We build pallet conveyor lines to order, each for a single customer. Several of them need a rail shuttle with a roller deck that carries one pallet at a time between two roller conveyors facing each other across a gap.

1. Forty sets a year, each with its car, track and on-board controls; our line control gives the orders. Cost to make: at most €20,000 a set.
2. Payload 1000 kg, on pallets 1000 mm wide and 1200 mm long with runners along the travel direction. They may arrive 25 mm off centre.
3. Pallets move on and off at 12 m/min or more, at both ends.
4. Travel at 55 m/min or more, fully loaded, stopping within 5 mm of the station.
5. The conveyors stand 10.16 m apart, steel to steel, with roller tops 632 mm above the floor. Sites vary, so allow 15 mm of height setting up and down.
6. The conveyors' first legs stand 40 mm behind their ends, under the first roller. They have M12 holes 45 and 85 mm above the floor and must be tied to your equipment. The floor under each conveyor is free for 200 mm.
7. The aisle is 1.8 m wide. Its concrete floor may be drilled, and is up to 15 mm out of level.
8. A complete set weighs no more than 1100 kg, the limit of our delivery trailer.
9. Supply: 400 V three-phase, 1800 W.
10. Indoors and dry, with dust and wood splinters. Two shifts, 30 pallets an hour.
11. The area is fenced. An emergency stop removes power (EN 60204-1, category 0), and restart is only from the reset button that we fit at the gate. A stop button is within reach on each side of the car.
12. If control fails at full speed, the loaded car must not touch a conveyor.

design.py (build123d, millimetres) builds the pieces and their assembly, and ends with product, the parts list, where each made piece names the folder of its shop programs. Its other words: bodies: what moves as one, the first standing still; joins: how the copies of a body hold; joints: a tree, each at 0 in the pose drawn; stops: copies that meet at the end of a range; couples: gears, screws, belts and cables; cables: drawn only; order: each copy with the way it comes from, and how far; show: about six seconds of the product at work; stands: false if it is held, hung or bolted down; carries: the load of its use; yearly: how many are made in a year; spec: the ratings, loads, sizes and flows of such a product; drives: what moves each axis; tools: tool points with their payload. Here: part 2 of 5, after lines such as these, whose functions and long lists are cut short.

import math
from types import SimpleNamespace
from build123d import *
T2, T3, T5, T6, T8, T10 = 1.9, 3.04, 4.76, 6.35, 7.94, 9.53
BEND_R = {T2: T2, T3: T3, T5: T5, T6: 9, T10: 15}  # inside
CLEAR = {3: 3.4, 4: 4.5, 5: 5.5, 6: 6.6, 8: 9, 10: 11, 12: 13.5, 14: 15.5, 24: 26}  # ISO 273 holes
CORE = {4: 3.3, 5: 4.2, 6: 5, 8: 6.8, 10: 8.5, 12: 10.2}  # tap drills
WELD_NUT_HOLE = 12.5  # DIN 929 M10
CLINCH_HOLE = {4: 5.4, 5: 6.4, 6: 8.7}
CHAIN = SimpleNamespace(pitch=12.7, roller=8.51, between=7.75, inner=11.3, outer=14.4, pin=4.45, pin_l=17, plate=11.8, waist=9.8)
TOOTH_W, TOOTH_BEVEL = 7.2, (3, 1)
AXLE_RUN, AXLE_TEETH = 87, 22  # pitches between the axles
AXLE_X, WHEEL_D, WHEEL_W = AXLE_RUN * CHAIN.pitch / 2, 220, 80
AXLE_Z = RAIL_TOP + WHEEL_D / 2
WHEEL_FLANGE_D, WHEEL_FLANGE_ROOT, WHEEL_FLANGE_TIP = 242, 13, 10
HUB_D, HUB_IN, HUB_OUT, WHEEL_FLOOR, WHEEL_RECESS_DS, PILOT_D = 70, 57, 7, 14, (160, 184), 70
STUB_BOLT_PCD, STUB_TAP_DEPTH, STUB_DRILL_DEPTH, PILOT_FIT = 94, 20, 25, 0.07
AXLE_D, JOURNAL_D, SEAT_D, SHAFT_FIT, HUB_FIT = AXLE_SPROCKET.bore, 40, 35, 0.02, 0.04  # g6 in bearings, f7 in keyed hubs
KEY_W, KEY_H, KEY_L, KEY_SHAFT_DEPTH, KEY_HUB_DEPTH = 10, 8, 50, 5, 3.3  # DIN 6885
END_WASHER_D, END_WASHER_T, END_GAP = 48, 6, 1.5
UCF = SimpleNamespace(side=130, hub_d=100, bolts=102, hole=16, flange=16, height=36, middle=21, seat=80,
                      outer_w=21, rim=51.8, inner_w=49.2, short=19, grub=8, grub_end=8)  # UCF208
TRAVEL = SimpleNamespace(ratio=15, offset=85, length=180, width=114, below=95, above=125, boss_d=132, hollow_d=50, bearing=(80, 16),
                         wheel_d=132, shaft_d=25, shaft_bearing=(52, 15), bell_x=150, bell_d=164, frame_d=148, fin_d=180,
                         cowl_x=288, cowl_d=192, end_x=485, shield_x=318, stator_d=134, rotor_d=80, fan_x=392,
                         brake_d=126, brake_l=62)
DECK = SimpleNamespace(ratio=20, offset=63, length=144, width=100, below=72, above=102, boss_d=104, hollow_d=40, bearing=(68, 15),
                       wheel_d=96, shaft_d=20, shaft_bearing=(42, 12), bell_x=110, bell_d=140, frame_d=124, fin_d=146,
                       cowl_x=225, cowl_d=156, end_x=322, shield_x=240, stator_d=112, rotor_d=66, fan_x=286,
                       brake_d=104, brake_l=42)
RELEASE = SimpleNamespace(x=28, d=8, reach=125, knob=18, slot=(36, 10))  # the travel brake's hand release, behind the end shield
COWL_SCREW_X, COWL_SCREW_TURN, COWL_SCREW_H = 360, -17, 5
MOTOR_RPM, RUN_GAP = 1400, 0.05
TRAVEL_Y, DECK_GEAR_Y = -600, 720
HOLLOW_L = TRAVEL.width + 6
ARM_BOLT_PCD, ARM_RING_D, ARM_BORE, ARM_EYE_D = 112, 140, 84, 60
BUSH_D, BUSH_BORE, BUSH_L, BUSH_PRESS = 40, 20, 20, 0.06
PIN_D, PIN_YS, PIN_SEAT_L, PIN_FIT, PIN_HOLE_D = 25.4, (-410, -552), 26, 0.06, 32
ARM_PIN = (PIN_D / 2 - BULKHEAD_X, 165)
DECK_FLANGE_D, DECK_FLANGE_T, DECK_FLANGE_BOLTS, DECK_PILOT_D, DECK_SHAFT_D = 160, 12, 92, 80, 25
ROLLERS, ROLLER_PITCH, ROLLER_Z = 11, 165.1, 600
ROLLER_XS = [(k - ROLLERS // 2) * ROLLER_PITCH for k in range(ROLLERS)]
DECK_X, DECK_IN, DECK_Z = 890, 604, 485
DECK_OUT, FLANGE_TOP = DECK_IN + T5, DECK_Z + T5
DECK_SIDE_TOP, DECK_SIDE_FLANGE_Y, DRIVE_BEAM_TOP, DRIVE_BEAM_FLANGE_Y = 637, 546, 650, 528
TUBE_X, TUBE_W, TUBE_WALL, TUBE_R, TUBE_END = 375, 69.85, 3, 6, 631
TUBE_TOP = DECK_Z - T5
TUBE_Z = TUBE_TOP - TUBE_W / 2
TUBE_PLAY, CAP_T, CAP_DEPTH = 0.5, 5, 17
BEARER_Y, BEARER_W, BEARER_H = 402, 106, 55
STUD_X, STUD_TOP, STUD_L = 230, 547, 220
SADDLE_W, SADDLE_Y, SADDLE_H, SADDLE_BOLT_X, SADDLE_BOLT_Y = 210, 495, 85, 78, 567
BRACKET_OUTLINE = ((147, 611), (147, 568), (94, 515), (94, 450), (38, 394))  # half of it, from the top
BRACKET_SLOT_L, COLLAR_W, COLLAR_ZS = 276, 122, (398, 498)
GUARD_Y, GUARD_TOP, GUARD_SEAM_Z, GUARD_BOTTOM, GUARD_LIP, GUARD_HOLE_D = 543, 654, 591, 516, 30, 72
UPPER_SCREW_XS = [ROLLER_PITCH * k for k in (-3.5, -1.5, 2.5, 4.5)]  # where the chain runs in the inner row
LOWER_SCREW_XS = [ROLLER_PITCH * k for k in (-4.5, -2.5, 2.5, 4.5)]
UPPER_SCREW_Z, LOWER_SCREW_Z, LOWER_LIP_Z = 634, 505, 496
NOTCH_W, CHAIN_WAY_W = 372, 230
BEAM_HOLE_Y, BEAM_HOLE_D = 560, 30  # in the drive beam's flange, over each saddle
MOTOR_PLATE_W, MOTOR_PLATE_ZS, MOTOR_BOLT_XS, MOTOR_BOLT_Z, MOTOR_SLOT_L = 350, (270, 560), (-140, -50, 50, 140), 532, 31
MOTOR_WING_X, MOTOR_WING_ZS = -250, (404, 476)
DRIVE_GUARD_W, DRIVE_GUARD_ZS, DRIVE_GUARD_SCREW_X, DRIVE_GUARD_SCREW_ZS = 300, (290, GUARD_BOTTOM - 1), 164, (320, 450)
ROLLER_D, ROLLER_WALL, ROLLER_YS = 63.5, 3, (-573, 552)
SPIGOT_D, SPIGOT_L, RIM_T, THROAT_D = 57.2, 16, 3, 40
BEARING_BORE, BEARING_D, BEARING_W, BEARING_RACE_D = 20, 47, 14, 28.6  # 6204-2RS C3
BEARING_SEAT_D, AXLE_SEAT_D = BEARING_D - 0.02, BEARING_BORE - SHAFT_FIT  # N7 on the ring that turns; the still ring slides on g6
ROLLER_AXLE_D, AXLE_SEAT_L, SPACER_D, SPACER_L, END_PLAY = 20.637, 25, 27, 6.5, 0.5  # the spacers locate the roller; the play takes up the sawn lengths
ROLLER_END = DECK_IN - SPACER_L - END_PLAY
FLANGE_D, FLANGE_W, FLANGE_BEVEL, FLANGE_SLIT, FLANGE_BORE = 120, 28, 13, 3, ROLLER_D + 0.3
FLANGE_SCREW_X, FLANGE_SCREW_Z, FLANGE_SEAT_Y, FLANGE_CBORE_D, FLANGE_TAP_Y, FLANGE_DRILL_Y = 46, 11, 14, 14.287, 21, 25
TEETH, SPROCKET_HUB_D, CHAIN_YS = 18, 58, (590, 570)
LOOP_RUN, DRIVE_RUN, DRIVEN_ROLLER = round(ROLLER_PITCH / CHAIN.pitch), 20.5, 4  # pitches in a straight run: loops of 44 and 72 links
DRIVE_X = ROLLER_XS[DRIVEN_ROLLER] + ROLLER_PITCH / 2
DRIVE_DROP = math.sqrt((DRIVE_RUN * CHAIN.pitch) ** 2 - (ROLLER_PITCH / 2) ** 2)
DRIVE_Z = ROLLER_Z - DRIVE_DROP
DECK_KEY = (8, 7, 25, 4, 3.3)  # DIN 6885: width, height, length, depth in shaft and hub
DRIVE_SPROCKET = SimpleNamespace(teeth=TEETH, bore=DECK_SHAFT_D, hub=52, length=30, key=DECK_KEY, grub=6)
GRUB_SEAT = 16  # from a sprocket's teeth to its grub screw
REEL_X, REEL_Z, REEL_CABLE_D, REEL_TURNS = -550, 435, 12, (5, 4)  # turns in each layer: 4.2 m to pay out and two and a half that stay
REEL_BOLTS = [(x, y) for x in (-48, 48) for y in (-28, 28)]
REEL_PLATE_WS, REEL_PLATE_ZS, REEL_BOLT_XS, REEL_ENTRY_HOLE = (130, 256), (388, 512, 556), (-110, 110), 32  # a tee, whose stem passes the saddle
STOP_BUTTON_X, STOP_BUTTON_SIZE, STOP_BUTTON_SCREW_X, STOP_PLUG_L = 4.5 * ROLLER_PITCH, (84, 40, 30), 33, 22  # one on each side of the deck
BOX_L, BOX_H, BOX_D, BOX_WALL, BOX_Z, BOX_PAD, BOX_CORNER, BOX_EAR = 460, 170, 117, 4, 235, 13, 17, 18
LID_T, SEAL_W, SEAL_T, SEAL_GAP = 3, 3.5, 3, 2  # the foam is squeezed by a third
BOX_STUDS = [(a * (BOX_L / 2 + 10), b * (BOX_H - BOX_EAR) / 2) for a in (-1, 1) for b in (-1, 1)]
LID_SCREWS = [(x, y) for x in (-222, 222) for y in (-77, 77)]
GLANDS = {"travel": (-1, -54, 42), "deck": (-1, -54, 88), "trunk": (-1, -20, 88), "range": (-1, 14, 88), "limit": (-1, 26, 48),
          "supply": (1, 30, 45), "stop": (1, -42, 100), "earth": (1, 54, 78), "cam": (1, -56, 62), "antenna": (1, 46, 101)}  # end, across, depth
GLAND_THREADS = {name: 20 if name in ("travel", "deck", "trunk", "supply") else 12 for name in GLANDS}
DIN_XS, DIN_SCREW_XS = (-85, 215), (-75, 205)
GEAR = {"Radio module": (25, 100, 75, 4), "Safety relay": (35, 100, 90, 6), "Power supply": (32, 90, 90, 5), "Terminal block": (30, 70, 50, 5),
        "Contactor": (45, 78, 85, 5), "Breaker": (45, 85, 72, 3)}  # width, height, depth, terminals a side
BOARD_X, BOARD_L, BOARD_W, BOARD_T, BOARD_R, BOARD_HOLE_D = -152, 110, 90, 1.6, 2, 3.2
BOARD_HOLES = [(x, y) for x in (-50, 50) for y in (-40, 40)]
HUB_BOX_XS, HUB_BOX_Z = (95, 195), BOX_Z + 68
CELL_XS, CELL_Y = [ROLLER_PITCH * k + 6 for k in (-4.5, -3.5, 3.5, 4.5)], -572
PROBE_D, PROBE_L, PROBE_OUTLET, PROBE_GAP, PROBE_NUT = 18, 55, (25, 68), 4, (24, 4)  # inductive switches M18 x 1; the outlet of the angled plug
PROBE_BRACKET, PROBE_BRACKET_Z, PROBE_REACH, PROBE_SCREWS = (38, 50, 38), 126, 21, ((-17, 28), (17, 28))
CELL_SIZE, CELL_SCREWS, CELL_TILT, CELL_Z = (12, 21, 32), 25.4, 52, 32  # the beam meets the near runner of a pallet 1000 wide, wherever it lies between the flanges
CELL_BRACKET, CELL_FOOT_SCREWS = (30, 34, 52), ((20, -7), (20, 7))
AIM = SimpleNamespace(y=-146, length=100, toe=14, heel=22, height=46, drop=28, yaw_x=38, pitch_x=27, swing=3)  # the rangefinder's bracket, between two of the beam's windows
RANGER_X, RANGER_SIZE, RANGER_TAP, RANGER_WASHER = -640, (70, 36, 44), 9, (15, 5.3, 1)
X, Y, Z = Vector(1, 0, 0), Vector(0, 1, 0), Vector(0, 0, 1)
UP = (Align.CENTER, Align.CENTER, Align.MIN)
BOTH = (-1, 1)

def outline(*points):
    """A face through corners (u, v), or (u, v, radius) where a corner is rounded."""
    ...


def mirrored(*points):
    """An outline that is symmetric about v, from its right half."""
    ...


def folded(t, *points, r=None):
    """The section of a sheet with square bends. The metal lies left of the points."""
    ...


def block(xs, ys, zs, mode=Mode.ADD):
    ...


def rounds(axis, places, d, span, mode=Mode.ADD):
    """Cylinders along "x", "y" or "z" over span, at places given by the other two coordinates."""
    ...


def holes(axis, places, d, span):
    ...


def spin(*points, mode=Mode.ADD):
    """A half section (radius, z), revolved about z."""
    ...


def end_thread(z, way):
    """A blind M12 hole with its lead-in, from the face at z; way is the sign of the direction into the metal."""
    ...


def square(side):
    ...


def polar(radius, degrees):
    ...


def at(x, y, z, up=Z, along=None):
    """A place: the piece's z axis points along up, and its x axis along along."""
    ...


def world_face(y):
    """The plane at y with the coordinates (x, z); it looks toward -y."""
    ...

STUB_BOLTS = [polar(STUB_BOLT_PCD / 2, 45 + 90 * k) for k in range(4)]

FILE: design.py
def wheel(tread, tapped=()):
    half, rim, bore, hub, pilot = WHEEL_W / 2, WHEEL_D / 2, SEAT_D / 2, HUB_D / 2, PILOT_D / 2
    with BuildPart() as disc:
        spin((bore + 0.5, -HUB_IN), (hub - 1, -HUB_IN), (hub, 1 - HUB_IN), (hub, -half), (rim - 2, -half), (rim, 2 - half), *tread,
             (rim, half - 2), (rim - 2, half), (WHEEL_RECESS_DS[1] / 2, half), (WHEEL_RECESS_DS[0] / 2, WHEEL_FLOOR),
             (pilot + 0.5, WHEEL_FLOOR), (pilot, WHEEL_FLOOR - 0.5), (pilot, HUB_OUT), (bore + 0.5, HUB_OUT), (bore, HUB_OUT - 0.5), (bore, 0.5 - HUB_IN))
        block((0, bore + KEY_HUB_DEPTH), (-KEY_W / 2, KEY_W / 2), (-HUB_IN, HUB_OUT), Mode.SUBTRACT)
        if tapped:
            holes("z", tapped, 10, (WHEEL_FLOOR - STUB_TAP_DEPTH, WHEEL_FLOOR))
            holes("z", tapped, CORE[10], (WHEEL_FLOOR - STUB_DRILL_DEPTH, WHEEL_FLOOR))
    return disc.part


def make_plain_wheel():
    return wheel([])


def make_guide_wheel():
    """Its middle flange runs in the guide rail's slot."""
    root, tip = WHEEL_FLANGE_ROOT / 2, WHEEL_FLANGE_TIP / 2
    flank = [(WHEEL_D / 2, root), (WHEEL_D / 2 + 5, root), (WHEEL_FLANGE_D / 2, tip)]
    return wheel([(r, -z) for r, z in flank] + flank[::-1], STUB_BOLTS)


def sleeve(outside, bore, length):
    """A turned ring with its edges broken."""
    with BuildPart() as ring:
        Cylinder(outside / 2, length, align=UP)
        Hole(bore / 2)
        chamfer(ring.edges().filter_by(GeomType.CIRCLE), 0.3)
    return ring.part


END_WASHER = (END_WASHER_D, 13, END_WASHER_T)
ROLLER_SPACER = (SPACER_D, BEARING_BORE + 0.5, SPACER_L)


def make_end_washer():
    return sleeve(*END_WASHER)


ARM_EYE = (ARM_PIN[0] + AXLE_X, ARM_PIN[1] - AXLE_Z)
ARM_BOLTS = [polar(ARM_BOLT_PCD / 2, 45 + 90 * k) for k in range(4)]
PIN_L = PIN_YS[0] - PIN_YS[1]


def make_torque_arm(eye_bore=BUSH_D):
    reach, ring, eye = math.hypot(*ARM_EYE), ARM_RING_D / 2, ARM_EYE_D / 2
    aim, spread = math.degrees(math.atan2(ARM_EYE[1], ARM_EYE[0])), math.degrees(math.acos((ring - eye) / reach))
    with BuildPart() as arm:
        with BuildSketch():
            with BuildLine():
                hub = CenterArc((0, 0), ring, aim + spread, 360 - 2 * spread)
                tip = CenterArc(ARM_EYE, eye, aim - spread, 2 * spread)
                Line(hub @ 1, tip @ 0)
                Line(tip @ 1, hub @ 0)
            make_face()
        extrude(amount=T10)
        holes("z", [(0, 0)], ARM_BORE, (0, T10))
        holes("z", ARM_BOLTS, CLEAR[8], (0, T10))
        holes("z", [ARM_EYE], eye_bore, (0, T10))
    return arm.part


def make_torque_bush():
    return sleeve(BUSH_D + BUSH_PRESS, BUSH_BORE, BUSH_L)


def make_torque_pin():
    """Welded along the rear bulkhead, it passes the panel without touching it. The arm's bush floats on its end."""
    bar, seat, shoulder = PIN_D / 2, (BUSH_BORE - PIN_FIT) / 2, PIN_L - PIN_SEAT_L
    with BuildPart() as pin:
        spin((0, 0), (bar, 0), (bar, shoulder - 1.5), (seat, shoulder + 1.5), (seat, PIN_L - 1), (seat - 1, PIN_L), (0, PIN_L))
    return pin.part


def make_flange_unit_housing():
    with BuildPart() as housing:
        with BuildSketch():
            RectangleRounded(UCF.side, UCF.side, (UCF.side - UCF.bolts) / 2)
        extrude(amount=UCF.flange)
        with Locations((0, 0, UCF.flange)):
            Cone(UCF.hub_d / 2, 0.46 * UCF.hub_d, UCF.height - UCF.flange, align=UP)
        rounds("y", [(0, UCF.middle + 6)], 7, (-UCF.hub_d / 2 - 7, -UCF.seat / 2))  # grease nipple
        with Locations((0, 0, UCF.middle)):
            Sphere(UCF.seat / 2 + RUN_GAP, mode=Mode.SUBTRACT)
        holes("z", square(UCF.bolts), UCF.hole, (0, UCF.flange))
    return housing.part


def make_flange_unit_outer_ring():
    with BuildPart() as ring:
        with Locations((0, 0, UCF.middle)):
            Sphere(UCF.seat / 2)
            Cylinder(UCF.seat, UCF.outer_w, mode=Mode.INTERSECT)
        holes("z", [(0, 0)], UCF.rim + 2 * RUN_GAP, (0, UCF.height))
    return ring.part


GRUB_Z, GRUB_ANGLES = UCF.middle - UCF.short + UCF.inner_w - UCF.grub_end, (120, 240)


def make_flange_unit_inner_ring():
    start = UCF.middle - UCF.short
    with BuildPart() as ring:
        rounds("z", [(0, 0)], UCF.rim, (start, start + UCF.inner_w))
        Hole(JOURNAL_D / 2)
        with Locations(*[at(0, 0, GRUB_Z, Vector(polar(1, a)), Z) for a in GRUB_ANGLES]):
            Cylinder(UCF.grub / 2, UCF.rim, align=UP, mode=Mode.SUBTRACT)
    return ring.part


def key(width, height, length):
    with BuildPart() as feather:
        with BuildSketch():
            SlotOverall(length, width)
        extrude(amount=height)
    return feather.part


# ---------------------------------------------------------------- the two bought gearmotors

def output_bearing_ys(g):
    return [s * (g.width / 2 - 10 - g.bearing[1] / 2) for s in BOTH]


def shaft_bearing_xs(g):
    """Two bearings of the worm, then the motor's two."""
    return [-g.length / 2 + 18, g.length / 2 - 10, g.bell_x - 8, g.shield_x - 9]


def stator_xs(g):
    return g.bell_x + 28, g.shield_x - 44


def reducer_case(g, tapped=(), flange=0):
    """A ribbed worm reducer; flange is how far an output flange's face lies from the middle."""
    x, y, core, worm = g.length / 2, g.width / 2, g.width / 2 - 13, [(0, g.offset)]
    with BuildPart() as case:
        block((6 - x, x - 6), (-core, core), (6 - g.below, g.above - 12))
        for s in BOTH:
            block((s * x, s * (x - 9)), (-y, y), (-g.below, g.above))  # end frames
            for z0, z1 in ((g.above - 9, g.above), (-g.below, 9 - g.below)):
                block((-x, x), (s * y, s * (y - 22)), (z0, z1))  # feet
            for k in range(4):
                block((22 - x, x), (s * core, s * (y - 4)), (g.above - 20 - 10 * k, g.above - 23 - 10 * k))  # side ribs
            holes("x", [(b * (y - 6.5), z) for b in BOTH for z in (g.above - 34, 22 - g.below)], 8, (s * x, s * (x - 9)))  # for mounting on end
        block((-5, x - 15), (-core, 2 - y), (g.above - 20, g.above - 33))  # pad for the rating plate
        with Locations((0, 0, g.above - 7)):
            with GridLocations(0, (g.width - 54) / 6, 1, 7):
                Box(g.length - 18, 3.5, 10)  # top ribs
        rounds("z", [(x - 26, 0)], 30, (g.above - 12, g.above + 2))  # breather plug
        rounds("z", [(24, 28 - y)], 14, (g.above - 12, g.above + 3))  # oil plug
        if g is TRAVEL:
            extrude(world_face(y) * outline((-34, g.above), (-6, g.above), (-30, g.above + 19, 1.5)), 4, dir=-Y)  # lug
        rounds("y", [(0, 0)], g.boss_d, (-y, y))
        neck = outline((x, 0), (x, y - 2), (x + 8, g.bell_d / 2 - 16, 12), (g.bell_x - 16, g.bell_d / 2 - 12), (g.bell_x - 16, 0))
        revolve(Plane.XY.offset(g.offset) * neck, Axis((0, 0, g.offset), X))
        if flange:
            rounds("y", [(0, 0)], g.boss_d - 10, (y, flange))
            rounds("y", [(0, 0)], DECK_FLANGE_D, (flange - DECK_FLANGE_T, flange))
            rounds("y", [(0, 0)], DECK_PILOT_D - 0.4, (flange, flange + 3))
            holes("y", square(DECK_FLANGE_BOLTS), CLEAR[10], (flange - DECK_FLANGE_T, flange))
        for z0, z1 in ((g.above - 9, g.above), (-g.below, 9 - g.below)):
            holes("z", [(a * (x - 25), b * (y - 11)) for a in BOTH for b in BOTH], 11, (z0, z1))
        holes("y", [(0, 0)], g.wheel_d + 8, (-22, 22))  # the oil room
        holes("y", [(0, 0)], g.bearing[0], (-y, max(y, flange + 3)))
        holes("y", [(0, 0)], g.bearing[0] + 18, (-y, 3 - y))
        holes("x", worm, g.shaft_bearing[0], (10 - x, g.bell_x))
        holes("y", [polar(g.boss_d / 2 - 5, 22.5 + 45 * k) for k in range(8)], 6, (-y, 4 - y))  # the side cover's sunk screws
        if tapped:
            holes("y", tapped, 8, (y - 16, y))
    return case.part


def motor_frame(g, box_way):
    """The finned frame with both end shields; the terminal neck points along box_way (degrees from +y toward +z)."""
    axis, middle, fins_x = [(0, g.offset)], Axis((0, 0, g.offset), X), g.bell_x + 20
    with BuildPart() as frame:
        shield = outline((g.bell_x - 16, 0), (g.bell_x - 16, g.bell_d / 2 - 12), (g.bell_x, g.frame_d / 2), (g.shield_x, g.frame_d / 2), (g.shield_x, 0))
        revolve(Plane.XY.offset(g.offset) * shield, middle)
        with BuildSketch(Plane.YZ.offset(fins_x)):
            with Locations(*axis):
                with PolarLocations((g.frame_d + g.fin_d) / 4 - 1, 25, box_way + 48, 264, endpoint=True):
                    Rectangle((g.fin_d - g.frame_d) / 2 + 2, 3.5)
        extrude(amount=g.shield_x - fins_x)
        run_out = outline((fins_x, g.frame_d / 2 + 3), (fins_x + 24, g.fin_d / 2 + 1), (fins_x, g.fin_d / 2 + 1))
        revolve(Plane.XY.offset(g.offset) * run_out, middle, mode=Mode.SUBTRACT)  # the fins run out toward the reducer
        with Locations(*[Pos(x, 0, g.offset) * Rot(box_way - 166, 0, 0) for x in (g.cowl_x - 60, g.cowl_x - 10)]):
            Cylinder(6, g.fin_d / 2, align=UP)  # bosses for feet
        if g is TRAVEL:
            with Locations(Pos(g.cowl_x - 22, 0, g.offset) * Rot(COWL_SCREW_TURN, 0, 0)):
                Cylinder(5, g.cowl_d / 2 + COWL_SCREW_H, align=UP)  # tapped boss, in line with the cowl's screw
        with Locations(Pos((g.bell_x + g.cowl_x) / 2 + 20 * (g is TRAVEL), 0, g.offset) * Rot(box_way, 0, 0) * Pos(0, g.frame_d / 2 - 14, 0)):
            Box(g.cowl_x - g.bell_x - 44, 16, 84, align=(Align.CENTER, Align.MIN, Align.CENTER))  # pad for the inverter
        holes("x", axis, g.stator_d, (g.bell_x + 2, g.shield_x - 18))
        holes("x", axis, g.shaft_bearing[0], (g.bell_x - 16, g.shield_x))
    return frame.part


def stator(g):
    x0, x1 = stator_xs(g)
    with BuildPart() as pack:
        rounds("x", [(0, g.offset)], g.stator_d, (x0, x1))
        rounds("x", [(0, g.offset)], g.stator_d - 16, (x0 - 20, x1 + 20))  # winding heads
        holes("x", [(0, g.offset)], g.rotor_d + 0.8, (x0 - 20, x1 + 20))
    return pack.part


def rotor(g, tail):
    """Shaft, cage rotor and fan."""
    axis = [(0, g.offset)]
    with BuildPart() as shaft:
        rounds("x", axis, g.shaft_d - RUN_GAP, (g.length / 2 + 8, tail))
        rounds("x", axis, g.rotor_d, stator_xs(g))
        rounds("x", axis, g.cowl_d - 36, (g.fan_x, g.fan_x + 3))
        with BuildSketch(Plane.YZ.offset(g.fan_x)):
            with Locations(*axis):
                with PolarLocations(g.cowl_d / 4 - 4, 7):
                    Rectangle(g.cowl_d / 2 - 30, 2.5)
        extrude(amount=22)
    return shaft.part


def worm(g):
    with BuildPart() as shaft:  # its thread is left off
        rounds("x", [(0, g.offset)], g.shaft_d - RUN_GAP, (11 - g.length / 2, g.length / 2 + 8))
        rounds("x", [(0, g.offset)], 2 * g.offset - g.wheel_d - 1, (-32, 32))
    return shaft.part


def worm_wheel(g):
    with BuildPart() as rim:  # its teeth are left off
        rounds("y", [(0, 0)], g.wheel_d, (-14, 14))
        holes("y", [(0, 0)], g.hollow_d - RUN_GAP, (-14, 14))
    return rim.part


def cowl(g):
    r, end = g.cowl_d / 2, g.end_x
    with BuildPart() as cover:
        section = outline((g.cowl_x, r), (end - 20, r, 14), (end, r - 13), (end, 0), (end - 1.5, 0), (end - 1.5, r - 13.8),
                          (end - 20.5, r - 1.5, 12.5), (g.shield_x, r - 1.5), (g.shield_x, g.fin_d / 2 + 0.1), (g.cowl_x, g.fin_d / 2 + 0.1))
        revolve(Plane.XY.offset(g.offset) * section, Axis((0, 0, g.offset), X))
        with Locations((end - 48, 0, g.offset - r)):
            with GridLocations(12, 0, 4, 1):
                Box(6, r, r / 2, mode=Mode.SUBTRACT)  # air inlets underneath
        if g is TRAVEL:
            with Locations((g.shield_x + RELEASE.x, 0, g.offset - r)):
                Box(*RELEASE.slot, r / 2, mode=Mode.SUBTRACT)  # for the brake's lever
            with Locations(*[Pos(COWL_SCREW_X, 0, g.offset) * Rot(COWL_SCREW_TURN + a, 0, 0) * Pos(0, 0, r - 1) for a in (0, 180)]):
                Cylinder(5, COWL_SCREW_H + 1, align=UP)  # the heads of its screws
    return cover.part


def annulus(outside, bore, width):
    with BuildPart() as ring:
        Cylinder(outside / 2, width)
        Hole(bore / 2)
    return ring.part


def make_travel_output():
    with BuildPart() as shaft:
        rounds("y", [(0, 0)], TRAVEL.hollow_d - RUN_GAP, (-HOLLOW_L / 2, HOLLOW_L / 2))
        holes("y", [(0, 0)], SEAT_D, (-HOLLOW_L / 2, HOLLOW_L / 2))
        block((-KEY_W / 2, KEY_W / 2), (-HOLLOW_L / 2, HOLLOW_L / 2), (0, SEAT_D / 2 + KEY_HUB_DEPTH), Mode.SUBTRACT)
    return shaft.part


DECK_FLANGE_Y = DECK_GEAR_Y - DECK_OUT - T6
DECK_KEY_Y = CHAIN_YS[0] + (TOOTH_W - DRIVE_SPROCKET.length) / 2


def make_deck_output():
    """Along +y from the reducer's middle, with its keyway toward +x."""
    shoulder = DECK_GEAR_Y - CHAIN_YS[0] - TOOTH_W / 2
    with BuildPart() as shaft:
        rounds("y", [(0, 0)], DECK.hollow_d - RUN_GAP, (-DECK.width / 2, shoulder))
        rounds("y", [(0, 0)], DECK_SHAFT_D - SHAFT_FIT, (shoulder, shoulder + DRIVE_SPROCKET.length + 2))
        with BuildSketch(Plane.YZ.offset(DECK_SHAFT_D / 2 - DECK_KEY[3])):
            with Locations((DECK_GEAR_Y - DECK_KEY_Y, 0)):
                SlotOverall(DECK_KEY[2], DECK_KEY[0])
        extrude(amount=DECK_KEY[1], mode=Mode.SUBTRACT)
    return shaft.part


def brake(g):
    """Friction face, armature and magnet; the disc turns in the gap."""
    axis, span = [(0, g.offset)], (g.shield_x, g.shield_x + g.brake_l)
    with BuildPart() as body:
        rounds("x", axis, g.brake_d, span)
        if g is TRAVEL:  # the hand release's stirrup and lever, drawn at rest
            x, r = g.shield_x + RELEASE.x, g.brake_d / 2
            with BuildSketch(Plane.YZ.offset(x)):
                with Locations(*axis):
                    Circle(r + 6)
                    Circle(r + 2, mode=Mode.SUBTRACT)
                with Locations((0, g.offset + RELEASE.d)):
                    Rectangle(3 * r, r, align=(Align.CENTER, Align.MIN), mode=Mode.SUBTRACT)
            extrude(amount=RELEASE.d, both=True)
            rounds("y", [(x, g.offset)], RELEASE.d, (-r - 8, r + 8))
            rounds("z", [(x, 0)], RELEASE.d, (g.offset - RELEASE.reach, g.offset - r - 3))
            with Locations((x, 0, g.offset - RELEASE.reach)):
                Sphere(RELEASE.knob / 2)
        holes("x", axis, g.brake_d - 22, (g.shield_x + 5, g.shield_x + 15))
        holes("x", axis, 40, span)
    return body.part


def brake_disc(g):
    axis, span = [(0, g.offset)], (g.shield_x + 5.2, g.shield_x + 14.8)
    with BuildPart() as disc:
        rounds("x", axis, g.brake_d - 28, span)
        holes("x", axis, g.shaft_d - RUN_GAP, span)
    return disc.part


ENCODER_XS = (TRAVEL.fan_x + 34, TRAVEL.fan_x + 74)


def make_encoder():
    with BuildPart() as encoder:
        rounds("x", [(0, TRAVEL.offset)], 58, ENCODER_XS)
        block((ENCODER_XS[1] - 2, TRAVEL.end_x - 1.5), (-10, 10), (TRAVEL.offset + 20, TRAVEL.offset + 22))  # torque tether
        holes("x", [(0, TRAVEL.offset)], TRAVEL.shaft_d, (ENCODER_XS[0], ENCODER_XS[0] + 26))
    return encoder.part


INVERTER = SimpleNamespace(length=196, width=124, base=42, lid=36, fin=8, seam=1.2, seam_zs=(22, 28, 33))
TRAVEL_INVERTER_X, DECK_INVERTER_X, TRAVEL_LID_Z, DECK_LID_Z = 278, 241, 117, 100
DECK_INVERTER_L = 152
TRAVEL_GLAND, DECK_GLAND = (-52, -80, 100), (-30, -62, 84)  # the tips of their cable glands
TRAVEL_SOCKET = (-4, -72, 108)  # the M12 plug on the travel inverter's safe input


def lid_seams(length, corner, zs):
    """Grooves round an inverter's sides: its lid's seam and ribs."""
    i = INVERTER
    with BuildSketch(*[Plane.XY.offset(z) for z in zs], mode=Mode.PRIVATE) as grooves:
        Rectangle(length + 2, i.width + 2)
        RectangleRounded(length - 2 * i.seam, i.width - 2 * i.seam, corner - i.seam, mode=Mode.SUBTRACT)
    extrude(grooves.sketch, i.seam, mode=Mode.SUBTRACT)


def make_travel_inverter():
    """z points away from the motor's axis, x along it; the base holds the terminals, the lid the power board."""
    i, foot, front = INVERTER, TRAVEL.frame_d / 2 + 2, TRAVEL_LID_Z
    x, y, top = i.length / 2, i.width / 2, front + i.lid
    with BuildPart() as inverter:
        block((22 - x, TRAVEL.cowl_x - TRAVEL_INVERTER_X - 2), (3 - y, y - 3), (foot + 12, front))
        block((22 - x, x - 30), (3 - y, y - 3), (TRAVEL.cowl_d / 2 + 1, front))
        block((-86, 8), (-42, 42), (foot, front))
        with BuildSketch(Plane.XY.offset(front)):
            RectangleRounded(i.length, i.width, 6)
        extrude(amount=i.lid)
        lid_seams(i.length, 6, [front + z for z in i.seam_zs])
        with Locations((0, 0, top)):
            with GridLocations(0, 11, 1, 11):
                Box(i.length - 8, 4, i.fin, align=UP)
        block((14, x - 26), (8 - y, y - 8), (top, top + i.fin))  # keypad field
        rounds("y", [(-68, front + 14), (-24, front + 16), (-7, front - 18)], 28, (-y - 4, y + 4))  # blanking plugs
        rounds("y", [(-39, front - 16)], 16, (0, y + 2))
        rounds("y", [(-64, top - 8), (-26, top - 8)], 24, (-y - 19, 0))
        rounds("z", [(a * (x - 7), b * (y - 7)) for a, b in square(2)], 18, (front + 14, top + i.fin))  # bosses of the lid's screws
        holes("z", [(a * (x - 7), b * (y - 7)) for a, b in square(2)], 10, (top + 3, top + i.fin))
        block((28, 52), (-y - 3, y + 3), (front - 14, front + 4))  # service port
        for s in BOTH:
            block((x, x + 2), (s * 20, s * 24), (front + 6, top - 6))
        rounds("y", [TRAVEL_GLAND[::2]], 20, (TRAVEL_GLAND[1], 0))  # cable gland
        rounds("y", [TRAVEL_SOCKET[::2]], 14, (TRAVEL_SOCKET[1], 0))
        block((8 - x, x - 8), (8 - y, y - 8), (front + 4, top - 4), Mode.SUBTRACT)
        holes("z", [(-40, 0)], 24, (foot, front + 4))  # for the motor's leads
    return inverter.part


def make_deck_inverter():
    i, foot, front = INVERTER, DECK.frame_d / 2 + 2, DECK_LID_Z
    x, y, top = DECK_INVERTER_L / 2, i.width / 2, front + i.lid
    with BuildPart() as inverter:
        block((6 - x, -18), (-42, 42), (foot + 12, front))
        block((6 - x, -18), (-20, 20), (foot, front))
        with BuildSketch(Plane.XY.offset(front)):
            RectangleRounded(2 * x, i.width, 18)
        extrude(amount=i.lid)
        lid_seams(2 * x, 18, [front + i.seam_zs[0]])
        with Locations((0, 0, top)):
            with GridLocations(0, 12, 1, 9):
                Box(2 * x - 24, 5, 6, align=UP)
        block((x - 62, x - 12), (10 - y, y - 10), (top, top + 6))
        rounds("z", [(x - 36, -22)], 22, (top, top + 8))  # lamp window
        holes("z", [(a * (x - 11), b * (y - 11)) for a, b in square(2)], 9, (top - 2, top + 6))  # the lid's sunk screws
        rounds("x", [(-32, front + 19)], 32, (-x - 24, 0))  # blanking plugs
        rounds("y", [(24 - x, front + 22)], 26, (-y - 20, 0))
        rounds("y", [DECK_GLAND[::2]], 20, (DECK_GLAND[1], 0))  # cable gland
        block((12 - x, x - 12), (12 - y, y - 12), (front + 4, top - 4), Mode.SUBTRACT)
        holes("z", [(-46, 0)], 24, (foot, front + 4))  # for the motor's leads
    return inverter.part


def inverter_board(length, width, z):
    with BuildPart() as board:
        block((-length / 2, length / 2), (-width / 2, width / 2), (z, z + BOARD_T))
        rounds("z", [(25 - length / 2, s * 20) for s in BOTH], 30, (z, z + 24))  # link capacitors
        block((0, 50), (-18, 18), (z, z + INVERTER.lid - 8))  # power module, against the finned lid
    return board.part


# ---------------------------------------------------------------- deck frame and guards

def make_cross_tube():
    with BuildPart() as tube:
        with BuildSketch(Plane.XZ):
            RectangleRounded(TUBE_W, TUBE_W, TUBE_R)
            RectangleRounded(TUBE_W - 2 * TUBE_WALL, TUBE_W - 2 * TUBE_WALL, TUBE_R - TUBE_WALL, mode=Mode.SUBTRACT)
        extrude(amount=TUBE_END, both=True)
    return tube.part


def make_tube_cap():
    """Its ribs are drawn as they lie in the tube; free, they are 2 wider."""
    inside = TUBE_W - 2 * TUBE_WALL
    with BuildPart() as cap:
        with BuildSketch():
            RectangleRounded(TUBE_W, TUBE_W, TUBE_R)
        extrude(amount=CAP_T)
        fillet(cap.edges().group_by(Axis.Z)[-1], 2)
        with BuildSketch():
            RectangleRounded(inside - 2.4, inside - 2.4, 2)
        extrude(amount=-CAP_DEPTH)
        with BuildSketch(*[Plane.XY.offset(-4 * k) for k in range(1, 5)]):
            RectangleRounded(inside + 0.1, inside + 0.1, TUBE_R - TUBE_WALL)
        extrude(amount=1)
        block((3 - inside / 2, inside / 2 - 3), (3 - inside / 2, inside / 2 - 3), (-CAP_DEPTH, 0), Mode.SUBTRACT)
    return cap.part


def make_bearer():
    """A channel between the cross tubes, whose back laps over them; the studs hold it."""
    half, end, flat = BEARER_W / 2, TUBE_X + TUBE_W / 2 - 12, BEARER_W / 2 - T6 - BEND_R[T6]
    with BuildPart() as bearer:
        extrude(Plane.YZ * folded(T6, (half, T6 - BEARER_H), (half, T6), (-half, T6), (-half, T6 - BEARER_H)), TUBE_X - TUBE_W / 2, both=True)
        block((-end, end), (-flat, flat), (0, T6))
        holes("z", [(s * STUD_X, 0) for s in BOTH], CLEAR[24], (0, T6))
    return bearer.part


def make_saddle():
    """Straddles a cross tube and carries a deck side."""
    tube, edge, bracket = TUBE_W / 2 + TUBE_PLAY, DECK_OUT + T6, BRACKET_OUTLINE[2][0] + TUBE_PLAY
    with BuildPart() as saddle:
        extrude(Plane.YZ * folded(T5, (edge, DECK_Z), (SADDLE_Y, DECK_Z), (SADDLE_Y, DECK_Z - SADDLE_H)), SADDLE_W / 2, both=True)
        block((-tube, tube), (SADDLE_Y, SADDLE_Y + 2 * T5 + 3), (DECK_Z - SADDLE_H, DECK_Z), Mode.SUBTRACT)
        block((-bracket, bracket), (DECK_OUT, edge), (TUBE_TOP, DECK_Z), Mode.SUBTRACT)
        for s in BOTH:
            corner = outline((s * SADDLE_W / 2, DECK_Z - 35), (s * SADDLE_W / 2, DECK_Z - SADDLE_H), (s * (SADDLE_W / 2 - 50), DECK_Z - SADDLE_H))
            extrude(world_face(SADDLE_Y + T5) * corner, T5, mode=Mode.SUBTRACT)
        holes("z", [(s * SADDLE_BOLT_X, SADDLE_BOLT_Y) for s in BOTH], CLEAR[10], (TUBE_TOP, DECK_Z))
    return saddle.part


def tube_opening():
    """Its top edge lies on the tube."""
    half = TUBE_W / 2 + TUBE_PLAY
    return mirrored((half, TUBE_TOP, TUBE_R), (half, TUBE_Z - half, TUBE_R))

def make_side_bracket():
    with BuildPart() as bracket:
        extrude(mirrored(*[(*p, 5) for p in BRACKET_OUTLINE]), T6)
        extrude(tube_opening(), T6, mode=Mode.SUBTRACT)
        with BuildSketch():
            with Locations((0, ROLLER_Z)):
                SlotOverall(BRACKET_SLOT_L, CLEAR[12])
        extrude(amount=T6, mode=Mode.SUBTRACT)
    return bracket.part


def make_collar():
    with BuildPart() as collar:
        extrude(mirrored((COLLAR_W / 2, COLLAR_ZS[1], 4), (COLLAR_W / 2, COLLAR_ZS[0] + 26), (COLLAR_W / 2 - 22, COLLAR_ZS[0] + 4)), T6)
        extrude(tube_opening(), T6, mode=Mode.SUBTRACT)
    return collar.part


SADDLE_BOLT_XS = [a * TUBE_X + b * SADDLE_BOLT_X for a in BOTH for b in BOTH]


def make_deck_side():
    with BuildPart() as side:
        extrude(Plane.YZ * folded(T5, (-DECK_OUT, DECK_SIDE_TOP), (-DECK_OUT, DECK_Z), (-DECK_SIDE_FLANGE_Y, DECK_Z)), DECK_X, both=True)
        holes("y", [(x, ROLLER_Z) for x in ROLLER_XS], CLEAR[12], (-DECK_OUT, -DECK_IN))
        holes("z", [(x, -SADDLE_BOLT_Y) for x in SADDLE_BOLT_XS], CLEAR[10], (DECK_Z, FLANGE_TOP))
        holes("z", [(x + u, CELL_Y + v) for x in CELL_XS for u, v in CELL_FOOT_SCREWS], 4, (DECK_Z, FLANGE_TOP))
        holes("y", [(STOP_BUTTON_X + s * STOP_BUTTON_SCREW_X, ROLLER_Z) for s in BOTH], 4, (-DECK_OUT, -DECK_IN))
    return side.part


def make_drive_beam():
    web = (DECK_IN, DECK_OUT)
    with BuildPart() as beam:
        extrude(Plane.YZ * folded(T5, (DRIVE_BEAM_FLANGE_Y, DECK_Z), (DECK_OUT, DECK_Z), (DECK_OUT, DRIVE_BEAM_TOP)), DECK_X, both=True)
        block((DRIVE_X - NOTCH_W / 2, DRIVE_X + NOTCH_W / 2), (DRIVE_BEAM_FLANGE_Y, DECK_OUT), (DECK_Z, DECK_Z + 2 * T5 + 3), Mode.SUBTRACT)
        holes("y", [(x, ROLLER_Z) for x in ROLLER_XS], CLEAR[12], web)
        holes("z", [(x, SADDLE_BOLT_Y) for x in SADDLE_BOLT_XS], CLEAR[10], (DECK_Z, FLANGE_TOP))
        holes("z", [(s * TUBE_X, BEAM_HOLE_Y) for s in BOTH], BEAM_HOLE_D, (DECK_Z, FLANGE_TOP))
        holes("y", [(x, UPPER_SCREW_Z) for x in UPPER_SCREW_XS], CLINCH_HOLE[6], web)
        holes("y", [(x, LOWER_SCREW_Z) for x in LOWER_SCREW_XS], CLEAR[6], web)
        holes("y", [(DRIVE_X + x, MOTOR_BOLT_Z) for x in MOTOR_BOLT_XS], WELD_NUT_HOLE, web)
        holes("y", [(REEL_X + x, MOTOR_BOLT_Z) for x in REEL_BOLT_XS], WELD_NUT_HOLE, web)
        holes("y", [(STOP_BUTTON_X + s * STOP_BUTTON_SCREW_X, ROLLER_Z) for s in BOTH], 4, web)
    return beam.part


def make_upper_guard():
    flat, lip = DECK_X - 2 * T2, DECK_OUT + T2
    with BuildPart() as guard:
        section = folded(T2, (lip, GUARD_TOP - GUARD_LIP), (lip, GUARD_TOP), (GUARD_Y, GUARD_TOP), (GUARD_Y, GUARD_SEAM_Z + 1))
        extrude(Plane.YZ * section, flat, both=True)
        ends = folded(T2, (DECK_X, GUARD_BOTTOM), (DECK_X, GUARD_TOP), (-DECK_X, GUARD_TOP), (-DECK_X, GUARD_BOTTOM))
        extrude(world_face(DECK_IN - 0.5) * ends, DECK_IN - 0.5 - GUARD_Y - 2 * T2)
        with BuildSketch(world_face(GUARD_Y + T2)):
            with Locations(*[(x, ROLLER_Z - GUARD_HOLE_D / 2) for x in ROLLER_XS]):
                SlotCenterToCenter(GUARD_HOLE_D, GUARD_HOLE_D, rotation=90)
        extrude(amount=T2, mode=Mode.SUBTRACT)
        holes("y", [(x, UPPER_SCREW_Z) for x in UPPER_SCREW_XS], CLEAR[6], (DECK_OUT, lip))
    return guard.part


def make_lower_guard():
    with BuildPart() as guard:
        section = folded(T2, (GUARD_Y, GUARD_SEAM_Z - 1), (GUARD_Y, GUARD_BOTTOM), (DECK_IN - T2, GUARD_BOTTOM), (DECK_IN - T2, LOWER_LIP_Z))
        extrude(Plane.YZ * section, DECK_X - 2 * T2, both=True)
        holes("y", [(x, ROLLER_Z) for x in ROLLER_XS], GUARD_HOLE_D, (GUARD_Y, GUARD_Y + T2))
        block((DRIVE_X - CHAIN_WAY_W / 2, DRIVE_X + CHAIN_WAY_W / 2), (GUARD_Y + 22, DECK_IN), (LOWER_LIP_Z, GUARD_BOTTOM + T2), Mode.SUBTRACT)
        holes("y", [(x, LOWER_SCREW_Z) for x in LOWER_SCREW_XS], CLINCH_HOLE[6], (DECK_IN - T2, DECK_IN))
    return guard.part


DRIVE_GUARD_SCREWS = [(s * DRIVE_GUARD_SCREW_X, z) for s in BOTH for z in DRIVE_GUARD_SCREW_ZS]


def make_drive_guard():
    half, ear, (bottom, top) = DRIVE_GUARD_W / 2, MOTOR_PLATE_W / 2, DRIVE_GUARD_ZS
    back = DECK_OUT - T2
    with BuildPart() as guard:
        section = folded(T2, (-ear, back), (-half, back), (-half, GUARD_Y), (half, GUARD_Y), (half, back), (ear, back))
        extrude(Plane.XY.offset(bottom + 2 * T2) * section, top - bottom - 2 * T2)
        extrude(Plane.YZ * folded(T2, (GUARD_Y, top), (GUARD_Y, bottom), (back, bottom)), half - 2 * T2 - 0.5, both=True)
        block((-ear, ear), (DECK_IN - 2 * T2, DECK_OUT), (LOWER_LIP_Z - 1, top), Mode.SUBTRACT)  # clears the drive beam
        holes("y", DRIVE_GUARD_SCREWS, CLEAR[6], (back, DECK_OUT))
    return guard.part


def make_motor_plate():
    """Its slots let the gearmotor sink until the chain is taut."""
    half, (bottom, top) = MOTOR_PLATE_W / 2, MOTOR_PLATE_ZS
    with BuildPart() as plate:
        extrude(outline((half, bottom, 12), (half, top, 12), (-half, top, 12), (-half, MOTOR_WING_ZS[1]), (MOTOR_WING_X, MOTOR_WING_ZS[1], 12),
                        (MOTOR_WING_X, MOTOR_WING_ZS[0]), (15 - half, bottom)), T6)
        with BuildSketch():
            with Locations(*[(x, MOTOR_BOLT_Z) for x in MOTOR_BOLT_XS]):
                SlotOverall(MOTOR_SLOT_L, CLEAR[10], rotation=90)
        extrude(amount=T6, mode=Mode.SUBTRACT)
        holes("z", [(0, DRIVE_Z)], DECK_PILOT_D, (0, T6))
        holes("z", [(x, DRIVE_Z + z) for x, z in square(DECK_FLANGE_BOLTS)], CLEAR[10], (0, T6))
        holes("z", DRIVE_GUARD_SCREWS, 6, (0, T6))
    return plate.part


def make_reel_plate():
    (stem, bar), (bottom, step, top) = [w / 2 for w in REEL_PLATE_WS], REEL_PLATE_ZS
    with BuildPart() as plate:
        extrude(mirrored((stem, bottom, 12), (stem, step, 12), (bar, step, 12), (bar, top, 12)), T6)
        holes("z", [(x, MOTOR_BOLT_Z) for x in REEL_BOLT_XS], CLEAR[10], (0, T6))
        holes("z", [(x, REEL_Z + z) for x, z in REEL_BOLTS], CLEAR[10], (0, T6))
        holes("z", [(0, REEL_Z)], REEL_ENTRY_HOLE, (0, T6))
    return plate.part


# ---------------------------------------------------------------- rollers and chains

def make_roller_tube():
    with BuildPart() as tube:
        rounds("z", [(0, 0)], ROLLER_D, ROLLER_YS)
        Hole(ROLLER_D / 2 - ROLLER_WALL)
    return tube.part


def roller_axle_steps():
    """Half section of a ground end, with a taper that leads the bearing on."""
    seat, bar, shoulder = AXLE_SEAT_D / 2, ROLLER_AXLE_D / 2, DECK_IN - AXLE_SEAT_L
    return [(seat - 0.15, DECK_IN), (seat, DECK_IN - 1.5), (seat, shoulder), (bar, shoulder)]


def make_roller_axle():
    with BuildPart() as shaft:
        spin((0, DECK_IN), *roller_axle_steps(), *[(r, -z) for r, z in reversed(roller_axle_steps())], (0, -DECK_IN))
        end_thread(DECK_IN, -1)
        end_thread(-DECK_IN, 1)
    return shaft.part


def make_roller_spacer():
    return sleeve(*ROLLER_SPACER)


def bearing_seat():
    """Half section from the mouth at z = 0 inward."""
    return [(BEARING_SEAT_D / 2 + 0.5, 0), (BEARING_SEAT_D / 2, -0.5), (BEARING_SEAT_D / 2, -BEARING_W), (THROAT_D / 2, -BEARING_W)]


def spigot(z):
    """Half section of the plug that goes into the tube, from its tip to the rim's back at z."""
    return [(THROAT_D / 2, z - SPIGOT_L), (SPIGOT_D / 2 - 1, z - SPIGOT_L), (SPIGOT_D / 2, z - SPIGOT_L + 1), (SPIGOT_D / 2, z), (ROLLER_D / 2, z)]


CUP_RIM = ROLLER_END + ROLLER_YS[0]


def make_bearing_cup():
    """Its long rim keeps the weld away from the bearing's seat."""
    with BuildPart() as cup:
        spin(*bearing_seat(), *spigot(-CUP_RIM), (ROLLER_D / 2, -0.5), (ROLLER_D / 2 - 0.5, 0))
    return cup.part


def pitch_radius(teeth):
    return CHAIN.pitch / 2 / math.sin(math.pi / teeth)


def tip_diameter(teeth):
    return round(2 * pitch_radius(teeth) + 0.4 * CHAIN.pitch)


def tooth_row(z, hub, teeth=TEETH):
    """Half section of a row of teeth about z, toward +z."""
    tip, half, (down, inward) = tip_diameter(teeth) / 2, TOOTH_W / 2, TOOTH_BEVEL
    return [(hub, z - half), (tip - down, z - half), (tip, z - half + inward), (tip, z + half - inward), (tip - down, z + half), (hub, z + half)]


def tooth_gap(teeth=TEETH):
    """ISO 606 gap on +x: the seat's radius, and on the +y side the flank's start, middle and end, centre and radius."""
    seat, flank, half = 0.505 * CHAIN.roller + 0.07, 0.12 * CHAIN.roller * (teeth + 2), 70 - 45 / teeth
    centre = Vector(pitch_radius(teeth), 0) + Vector(polar(seat + flank, 180 - half))
    points = [centre + Vector(polar(flank, -half + k * 180 / (teeth + 2))) for k in range(3)]
    return SimpleNamespace(seat=seat, points=points, centre=centre, flank=flank)


def cut_teeth(z0, z1, teeth=TEETH):
    gap = tooth_gap(teeth)
    upper, lower = gap.points, [Vector(p.X, -p.Y) for p in gap.points]
    with BuildSketch(mode=Mode.PRIVATE) as space:
        with BuildLine():
            ThreePointArc(upper[0], (pitch_radius(teeth) - gap.seat, 0), lower[0])
            ThreePointArc(*lower)
            Polyline(lower[2], lower[2] + X * 3, upper[2] + X * 3, upper[2])
            ThreePointArc(*upper)
        make_face()
    gaps = [Pos(0, 0, z0) * Rot(0, 0, 360 / teeth * k) * space.sketch.face() for k in range(teeth)]
    extrude(gaps, z1 - z0, dir=Z, mode=Mode.SUBTRACT)


HEAD_ROWS = [y - ROLLER_END for y in CHAIN_YS]
HEAD_RIM_Z = ROLLER_YS[1] - ROLLER_END


def make_sprocket_head():
    hub = SPROCKET_HUB_D / 2
    with BuildPart() as head:
        spin(*bearing_seat(), *spigot(HEAD_RIM_Z), (ROLLER_D / 2, HEAD_RIM_Z + RIM_T), (hub, HEAD_RIM_Z + RIM_T),
             *tooth_row(HEAD_ROWS[1], hub), *tooth_row(HEAD_ROWS[0], hub), (hub, 0))
        cut_teeth(HEAD_ROWS[1] - TOOTH_W / 2, 0)
    return head.part


def sprocket(s):
    """Bought with its bore, keyway and a tapped hole; the hub points along +z."""
    bore, hub, end = s.bore / 2, s.hub / 2, s.length - TOOTH_W / 2
    with BuildPart() as wheel_blank:
        spin((bore, -TOOTH_W / 2), *tooth_row(0, hub, s.teeth)[1:], (hub, end), (bore, end))
        cut_teeth(-TOOTH_W / 2, TOOTH_W / 2, s.teeth)
        block((0, bore + s.key[4]), (-s.key[0] / 2, s.key[0] / 2), (-TOOTH_W, end), Mode.SUBTRACT)
        holes("y", [(0, GRUB_SEAT)], s.grub, (0, hub))
    return wheel_blank.part


def chain_pins(centres, runs, teeth=TEETH):
    """The pins of a loop, clockwise round equal sprockets from the top of the first."""
    centres, pins, done = [Vector(c) for c in centres], [], 0
    ways = [(b - a).normalized() for a, b in zip(centres, centres[1:] + centres[:1])]
    for k, run in enumerate(runs):
        a, b, out = centres[k], centres[(k + 1) % len(runs)], Z.cross(ways[k]) * pitch_radius(teeth)
        wrap = ways[k].get_angle(ways[(k + 1) % len(runs)]) / 360 * teeth
        while len(pins) < done + run + wrap - 1e-6:
            s = len(pins) - done
            pins.append(a + out + ways[k] * s * CHAIN.pitch if s < run else b + out.rotate(Axis.Z, (run - s) * 360 / teeth))
        done += run + wrap
    return pins


AXLE_PINS = chain_pins([(-AXLE_X, 0), (AXLE_X, 0)], (AXLE_RUN, AXLE_RUN), AXLE_TEETH)
LOOP_PINS = chain_pins([(0, 0), (ROLLER_PITCH, 0)], (LOOP_RUN, LOOP_RUN))
DRIVE_PINS = chain_pins([(0, 0), (ROLLER_PITCH, 0), (ROLLER_PITCH / 2, -DRIVE_DROP)], (LOOP_RUN, DRIVE_RUN, DRIVE_RUN))


def chain(pins):
    links = [Location((p + q) / 2, (0, 0, math.degrees(math.atan2(q.Y - p.Y, q.X - p.X)))) for p, q in zip(pins, pins[1:] + pins[:1])]
    with BuildPart() as loop:
        for places, inside, outside, height in ((links[::2], CHAIN.between, CHAIN.inner, CHAIN.plate), (links[1::2], CHAIN.inner, CHAIN.outer, CHAIN.waist)):
            with BuildSketch(Plane.XY.offset(inside / 2), Plane.XY.offset(-outside / 2)):
                with Locations(*places):
                    SlotCenterToCenter(CHAIN.pitch, height)
            extrude(amount=(outside - inside) / 2)
        with Locations(*pins):
            Cylinder(CHAIN.roller / 2, CHAIN.between)
            Cylinder(CHAIN.pin / 2, CHAIN.pin_l)
    return loop.part


def make_axle_chain():  # its plates are drawn as two bands, and only the rollers on the sprockets
    with BuildPart() as loop:
        with BuildSketch(Plane.XY.offset(CHAIN.between / 2), Plane.XY.offset(-CHAIN.outer / 2)):
            SlotCenterToCenter(2 * AXLE_X, 2 * pitch_radius(AXLE_TEETH) + CHAIN.plate)
            SlotCenterToCenter(2 * AXLE_X, 2 * pitch_radius(AXLE_TEETH) - CHAIN.plate, mode=Mode.SUBTRACT)
        extrude(amount=(CHAIN.outer - CHAIN.between) / 2)
        with Locations(*[p for p in AXLE_PINS if abs(p.X) > AXLE_X - 1]):
            Cylinder(CHAIN.roller / 2, CHAIN.between)
    return loop.part


def make_guide_flange():
    """A slit collar; its bevel, toward +z, leads the pallet in."""
    bore, rim = FLANGE_BORE / 2, FLANGE_D / 2
    screw = [(FLANGE_SCREW_X, FLANGE_SCREW_Z)]
    with BuildPart() as collar:
        spin((bore + 0.5, 0), (rim - 1, 0), (rim, 1), (rim, FLANGE_W - 10), (rim - FLANGE_BEVEL, FLANGE_W), (bore + 0.5, FLANGE_W),
             (bore, FLANGE_W - 0.5), (bore, 0.5))
        block((0, rim), (-FLANGE_SLIT / 2, FLANGE_SLIT / 2), (0, FLANGE_W), Mode.SUBTRACT)
        holes("y", screw, FLANGE_CBORE_D, (FLANGE_SEAT_Y, rim))
        holes("y", screw, CLEAR[8], (0, rim))
        holes("y", screw, 8, (-FLANGE_TAP_Y, 0))
        holes("y", screw, CORE[8], (-FLANGE_DRILL_Y, 0))
    return collar.part


# ---------------------------------------------------------------- electrics

CELL_HOLES = [(s * y, CELL_Z + s * z) for s in BOTH for y, z in [polar(CELL_SCREWS / 2, CELL_TILT + 90)]]


def make_sensor_bracket():
    foot, width, height = CELL_BRACKET
    with BuildPart() as bracket:
        extrude(Plane.XZ * folded(T3, (0, height), (0, 0), (foot, 0)), width / 2, both=True)
        fillet(bracket.edges().filter_by(Axis.X).group_by(Axis.Z)[-1], 4)
        holes("x", CELL_HOLES, CLEAR[3], (0, T3))
        holes("z", CELL_FOOT_SCREWS, CLEAR[4], (0, T3))
    return bracket.part


def make_photocell():
    """Its side lies on x = 0 and it looks along +y; holes 25.4 apart, as on all such sensors."""
    thick, deep, long = CELL_SIZE
    with BuildPart() as cell:
        block((-thick, 0), (-deep / 2, deep / 2), (-long / 2, long / 2))
        rounds("y", [(-thick / 2, -5), (-thick / 2, 5)], 8, (0, deep / 2 + 0.6))
        holes("x", [(0, s * CELL_SCREWS / 2) for s in BOTH], 3, (-thick, 0))
    return cell.part


def make_probe_bracket():
    """Holds an inductive switch upright; the switch's nuts set its gap."""
    shelf, width, height = PROBE_BRACKET
    with BuildPart() as bracket:
        extrude(Plane.XZ * folded(T3, (0, height), (0, 0), (shelf, 0)), width / 2, both=True)
        fillet(bracket.edges().filter_by(Axis.X).group_by(Axis.Z)[-1], 4)
        holes("x", PROBE_SCREWS, CLEAR[4], (0, T3))
        holes("z", [(PROBE_REACH, 0)], PROBE_D + 0.5, (0, T3))
    return bracket.part


def make_probe():
    """Its face is z = 0; the lead leaves its keyed plug along +x."""
    reach, height = PROBE_OUTLET
    with BuildPart() as probe:
        spin((0, 0), (PROBE_D / 2, 0), (PROBE_D / 2, PROBE_L), (7.5, PROBE_L), (7.5, height + 7, 3), (0, height + 7))
        rounds("x", [(0, height)], 10, (0, reach))
    return probe.part


def make_aiming_bracket():
    """Each leg has a pivot hole and a slot: the top one swings the laser sideways, the upright one up and down. The screws clamp both settings."""
    a, swing = AIM, 2 * math.tan(math.radians(AIM.swing))
    with BuildPart() as bracket:
        extrude(Plane.YZ * folded(T3, (a.heel, -a.height), (a.heel, 0), (-a.toe, 0)), a.length / 2, both=True)
        fillet(bracket.edges().filter_by(Axis.Y).group_by(Axis.Z)[0], 4)
        holes("z", [(-a.yaw_x, 0)], CLEAR[5], (-T3, 0))
        holes("y", [(-a.pitch_x, -a.drop)], CLEAR[5], (a.heel - T3, a.heel))
        with BuildSketch(Plane.XY.offset(-T3)):
            with Locations((a.yaw_x, 0)):
                SlotCenterToCenter(round(2 * a.yaw_x * swing), CLEAR[5], rotation=90)
        with BuildSketch(world_face(a.heel)):
            with Locations((a.pitch_x, -a.drop)):
                SlotCenterToCenter(round(2 * a.pitch_x * swing), CLEAR[5], rotation=90)
        extrude(amount=T3, mode=Mode.SUBTRACT)
    return bracket.part


def make_rangefinder():
    """It looks along -x, and is tapped in its -y side."""
    length, width, height = RANGER_SIZE
    with BuildPart() as ranger:
        Box(length, width, height)
        rounds("x", [(0, 0)], 26, (-length / 2 - 4, 0))
        holes("y", [(s * AIM.pitch_x, 0) for s in BOTH], 5, (-width / 2, RANGER_TAP - width / 2))
    return ranger.part


HUB_BOX_PORT_XS = [(k - 2.5) * 14 for k in range(6)]


def make_sensor_hub():
    half = (HUB_BOX_XS[1] - HUB_BOX_XS[0]) / 2
    with BuildPart() as hub:
        block((-half - 10, half + 10), (-15, 15), (0, 14))
        rounds("z", [(x, 0) for x in HUB_BOX_PORT_XS], 10, (14, 30))  # keyed M8 plugs
        holes("z", [(-half, 0), (half, 0)], CLEAR[4], (0, 14))
    return hub.part


def box_room(grow=0):
    """The sealed room in plan; the lid's screws stand outside it, in the corners."""
    x, y, u, v = BOX_L / 2 - BOX_WALL + grow, BOX_H / 2 - BOX_WALL + grow, BOX_L / 2 - BOX_CORNER + grow, BOX_H / 2 - BOX_CORNER + grow
    return mirrored((u, y), (u, v), (x, v), (x, -v), (u, -v), (u, -y))


def make_control_box():
    x = BOX_L / 2
    board = [(BOARD_X + u, v) for u, v in BOARD_HOLES]
    with BuildPart() as box:
        with BuildSketch():
            RectangleRounded(BOX_L, BOX_H, 6)
        extrude(amount=BOX_D)
        with Locations(*BOX_STUDS):
            Box(BOX_EAR + 14, BOX_EAR, BOX_WALL, align=UP)
        extrude(Plane.XY.offset(BOX_WALL) * box_room(), BOX_D, mode=Mode.SUBTRACT)
        block(DIN_XS, (-13, 13), (BOX_WALL, BOX_PAD))
        rounds("z", board, 7, (BOX_WALL, BOX_PAD))
        holes("z", LID_SCREWS, 5, (BOX_D - 14, BOX_D))
        holes("z", [(u, 0) for u in DIN_SCREW_XS], 5, (1.5, BOX_PAD))
        holes("z", board, 3, (BOX_WALL, BOX_PAD))
        holes("z", BOX_STUDS, 7, (0, BOX_WALL))
        for name, (end, v, w) in GLANDS.items():
            rounds("x", [(v, w)], GLAND_THREADS[name] + 6, (end * (x - 8), end * x))
            holes("x", [(v, w)], GLAND_THREADS[name], (end * (x - 8), end * x))
    return box.part


def make_box_lid():
    """It stands on a pad at each screw, which sets the seal's squeeze."""
    with BuildPart() as lid:
        with BuildSketch(Plane.XY.offset(SEAL_GAP)):
            RectangleRounded(BOX_L, BOX_H, 6)
        extrude(amount=LID_T)
        rounds("z", LID_SCREWS, 8.5, (0, SEAL_GAP))
        holes("z", LID_SCREWS, CLEAR[5], (0, SEAL_GAP + LID_T))
    return lid.part


def make_lid_seal():
    """Drawn free."""
    with BuildPart() as seal:
        extrude(box_room(SEAL_W), -SEAL_T)
        extrude(box_room(), -SEAL_T, mode=Mode.SUBTRACT)
    return seal.part


def make_din_rail():
    """EN 60715 top-hat rail, 35 x 7.5."""
    with BuildPart() as rail:
        section = mirrored((13.5, 0), (13.5, 6.5), (17.5, 6.5), (17.5, 7.5), (12.5, 7.5), (12.5, 1))
        extrude(Plane.YZ.offset(DIN_XS[0]) * section, DIN_XS[1] - DIN_XS[0])
        holes("z", [(x, 0) for x in DIN_SCREW_XS], CLEAR[5], (0, 1))
    return rail.part


def switchgear(name):
    """A module on the top-hat rail, whose face is z = 0, with a row of terminals on each shoulder."""
    width, height, depth, ways = GEAR[name]
    h, shoulder = height / 2, depth - 22
    with BuildPart() as module:
        section = outline((-17.5, 0), (-17.5, -1), (-17, -1), (-17.5, -4), (-19, -4), (-19, -0.5), (-h, -0.5), (-h, shoulder), (-22, shoulder), (-22, depth),
                          (22, depth), (22, shoulder), (h, shoulder), (h, -0.5), (19, -0.5), (19, -4), (17.5, -4), (17, -1), (17.5, -1), (17.5, 0))
        extrude(Plane.YZ * section, width / 2, both=True)
        with Locations((0, 0, shoulder)):
            with GridLocations(width / ways, height - 16, ways, 2):
                Hole(2.25, 5)
    return module.part


def make_sensor_board():
    with BuildPart() as board:
        with BuildSketch():
            RectangleRounded(BOARD_L, BOARD_W, BOARD_R)
        extrude(amount=BOARD_T)
        holes("z", BOARD_HOLES, BOARD_HOLE_D, (0, BOARD_T))
    return board.part


def cable_gland(d, flats, height, bore):
    with BuildPart() as gland:
        hexagon(flats, 0, 5)
        spin((0, -8), (d / 2, -8), (d / 2, 5), (flats / 2 - 0.5, 5), (flats / 2 - 0.5, height, flats / 5), (0, height))
        Hole(bore / 2)
    return gland.part
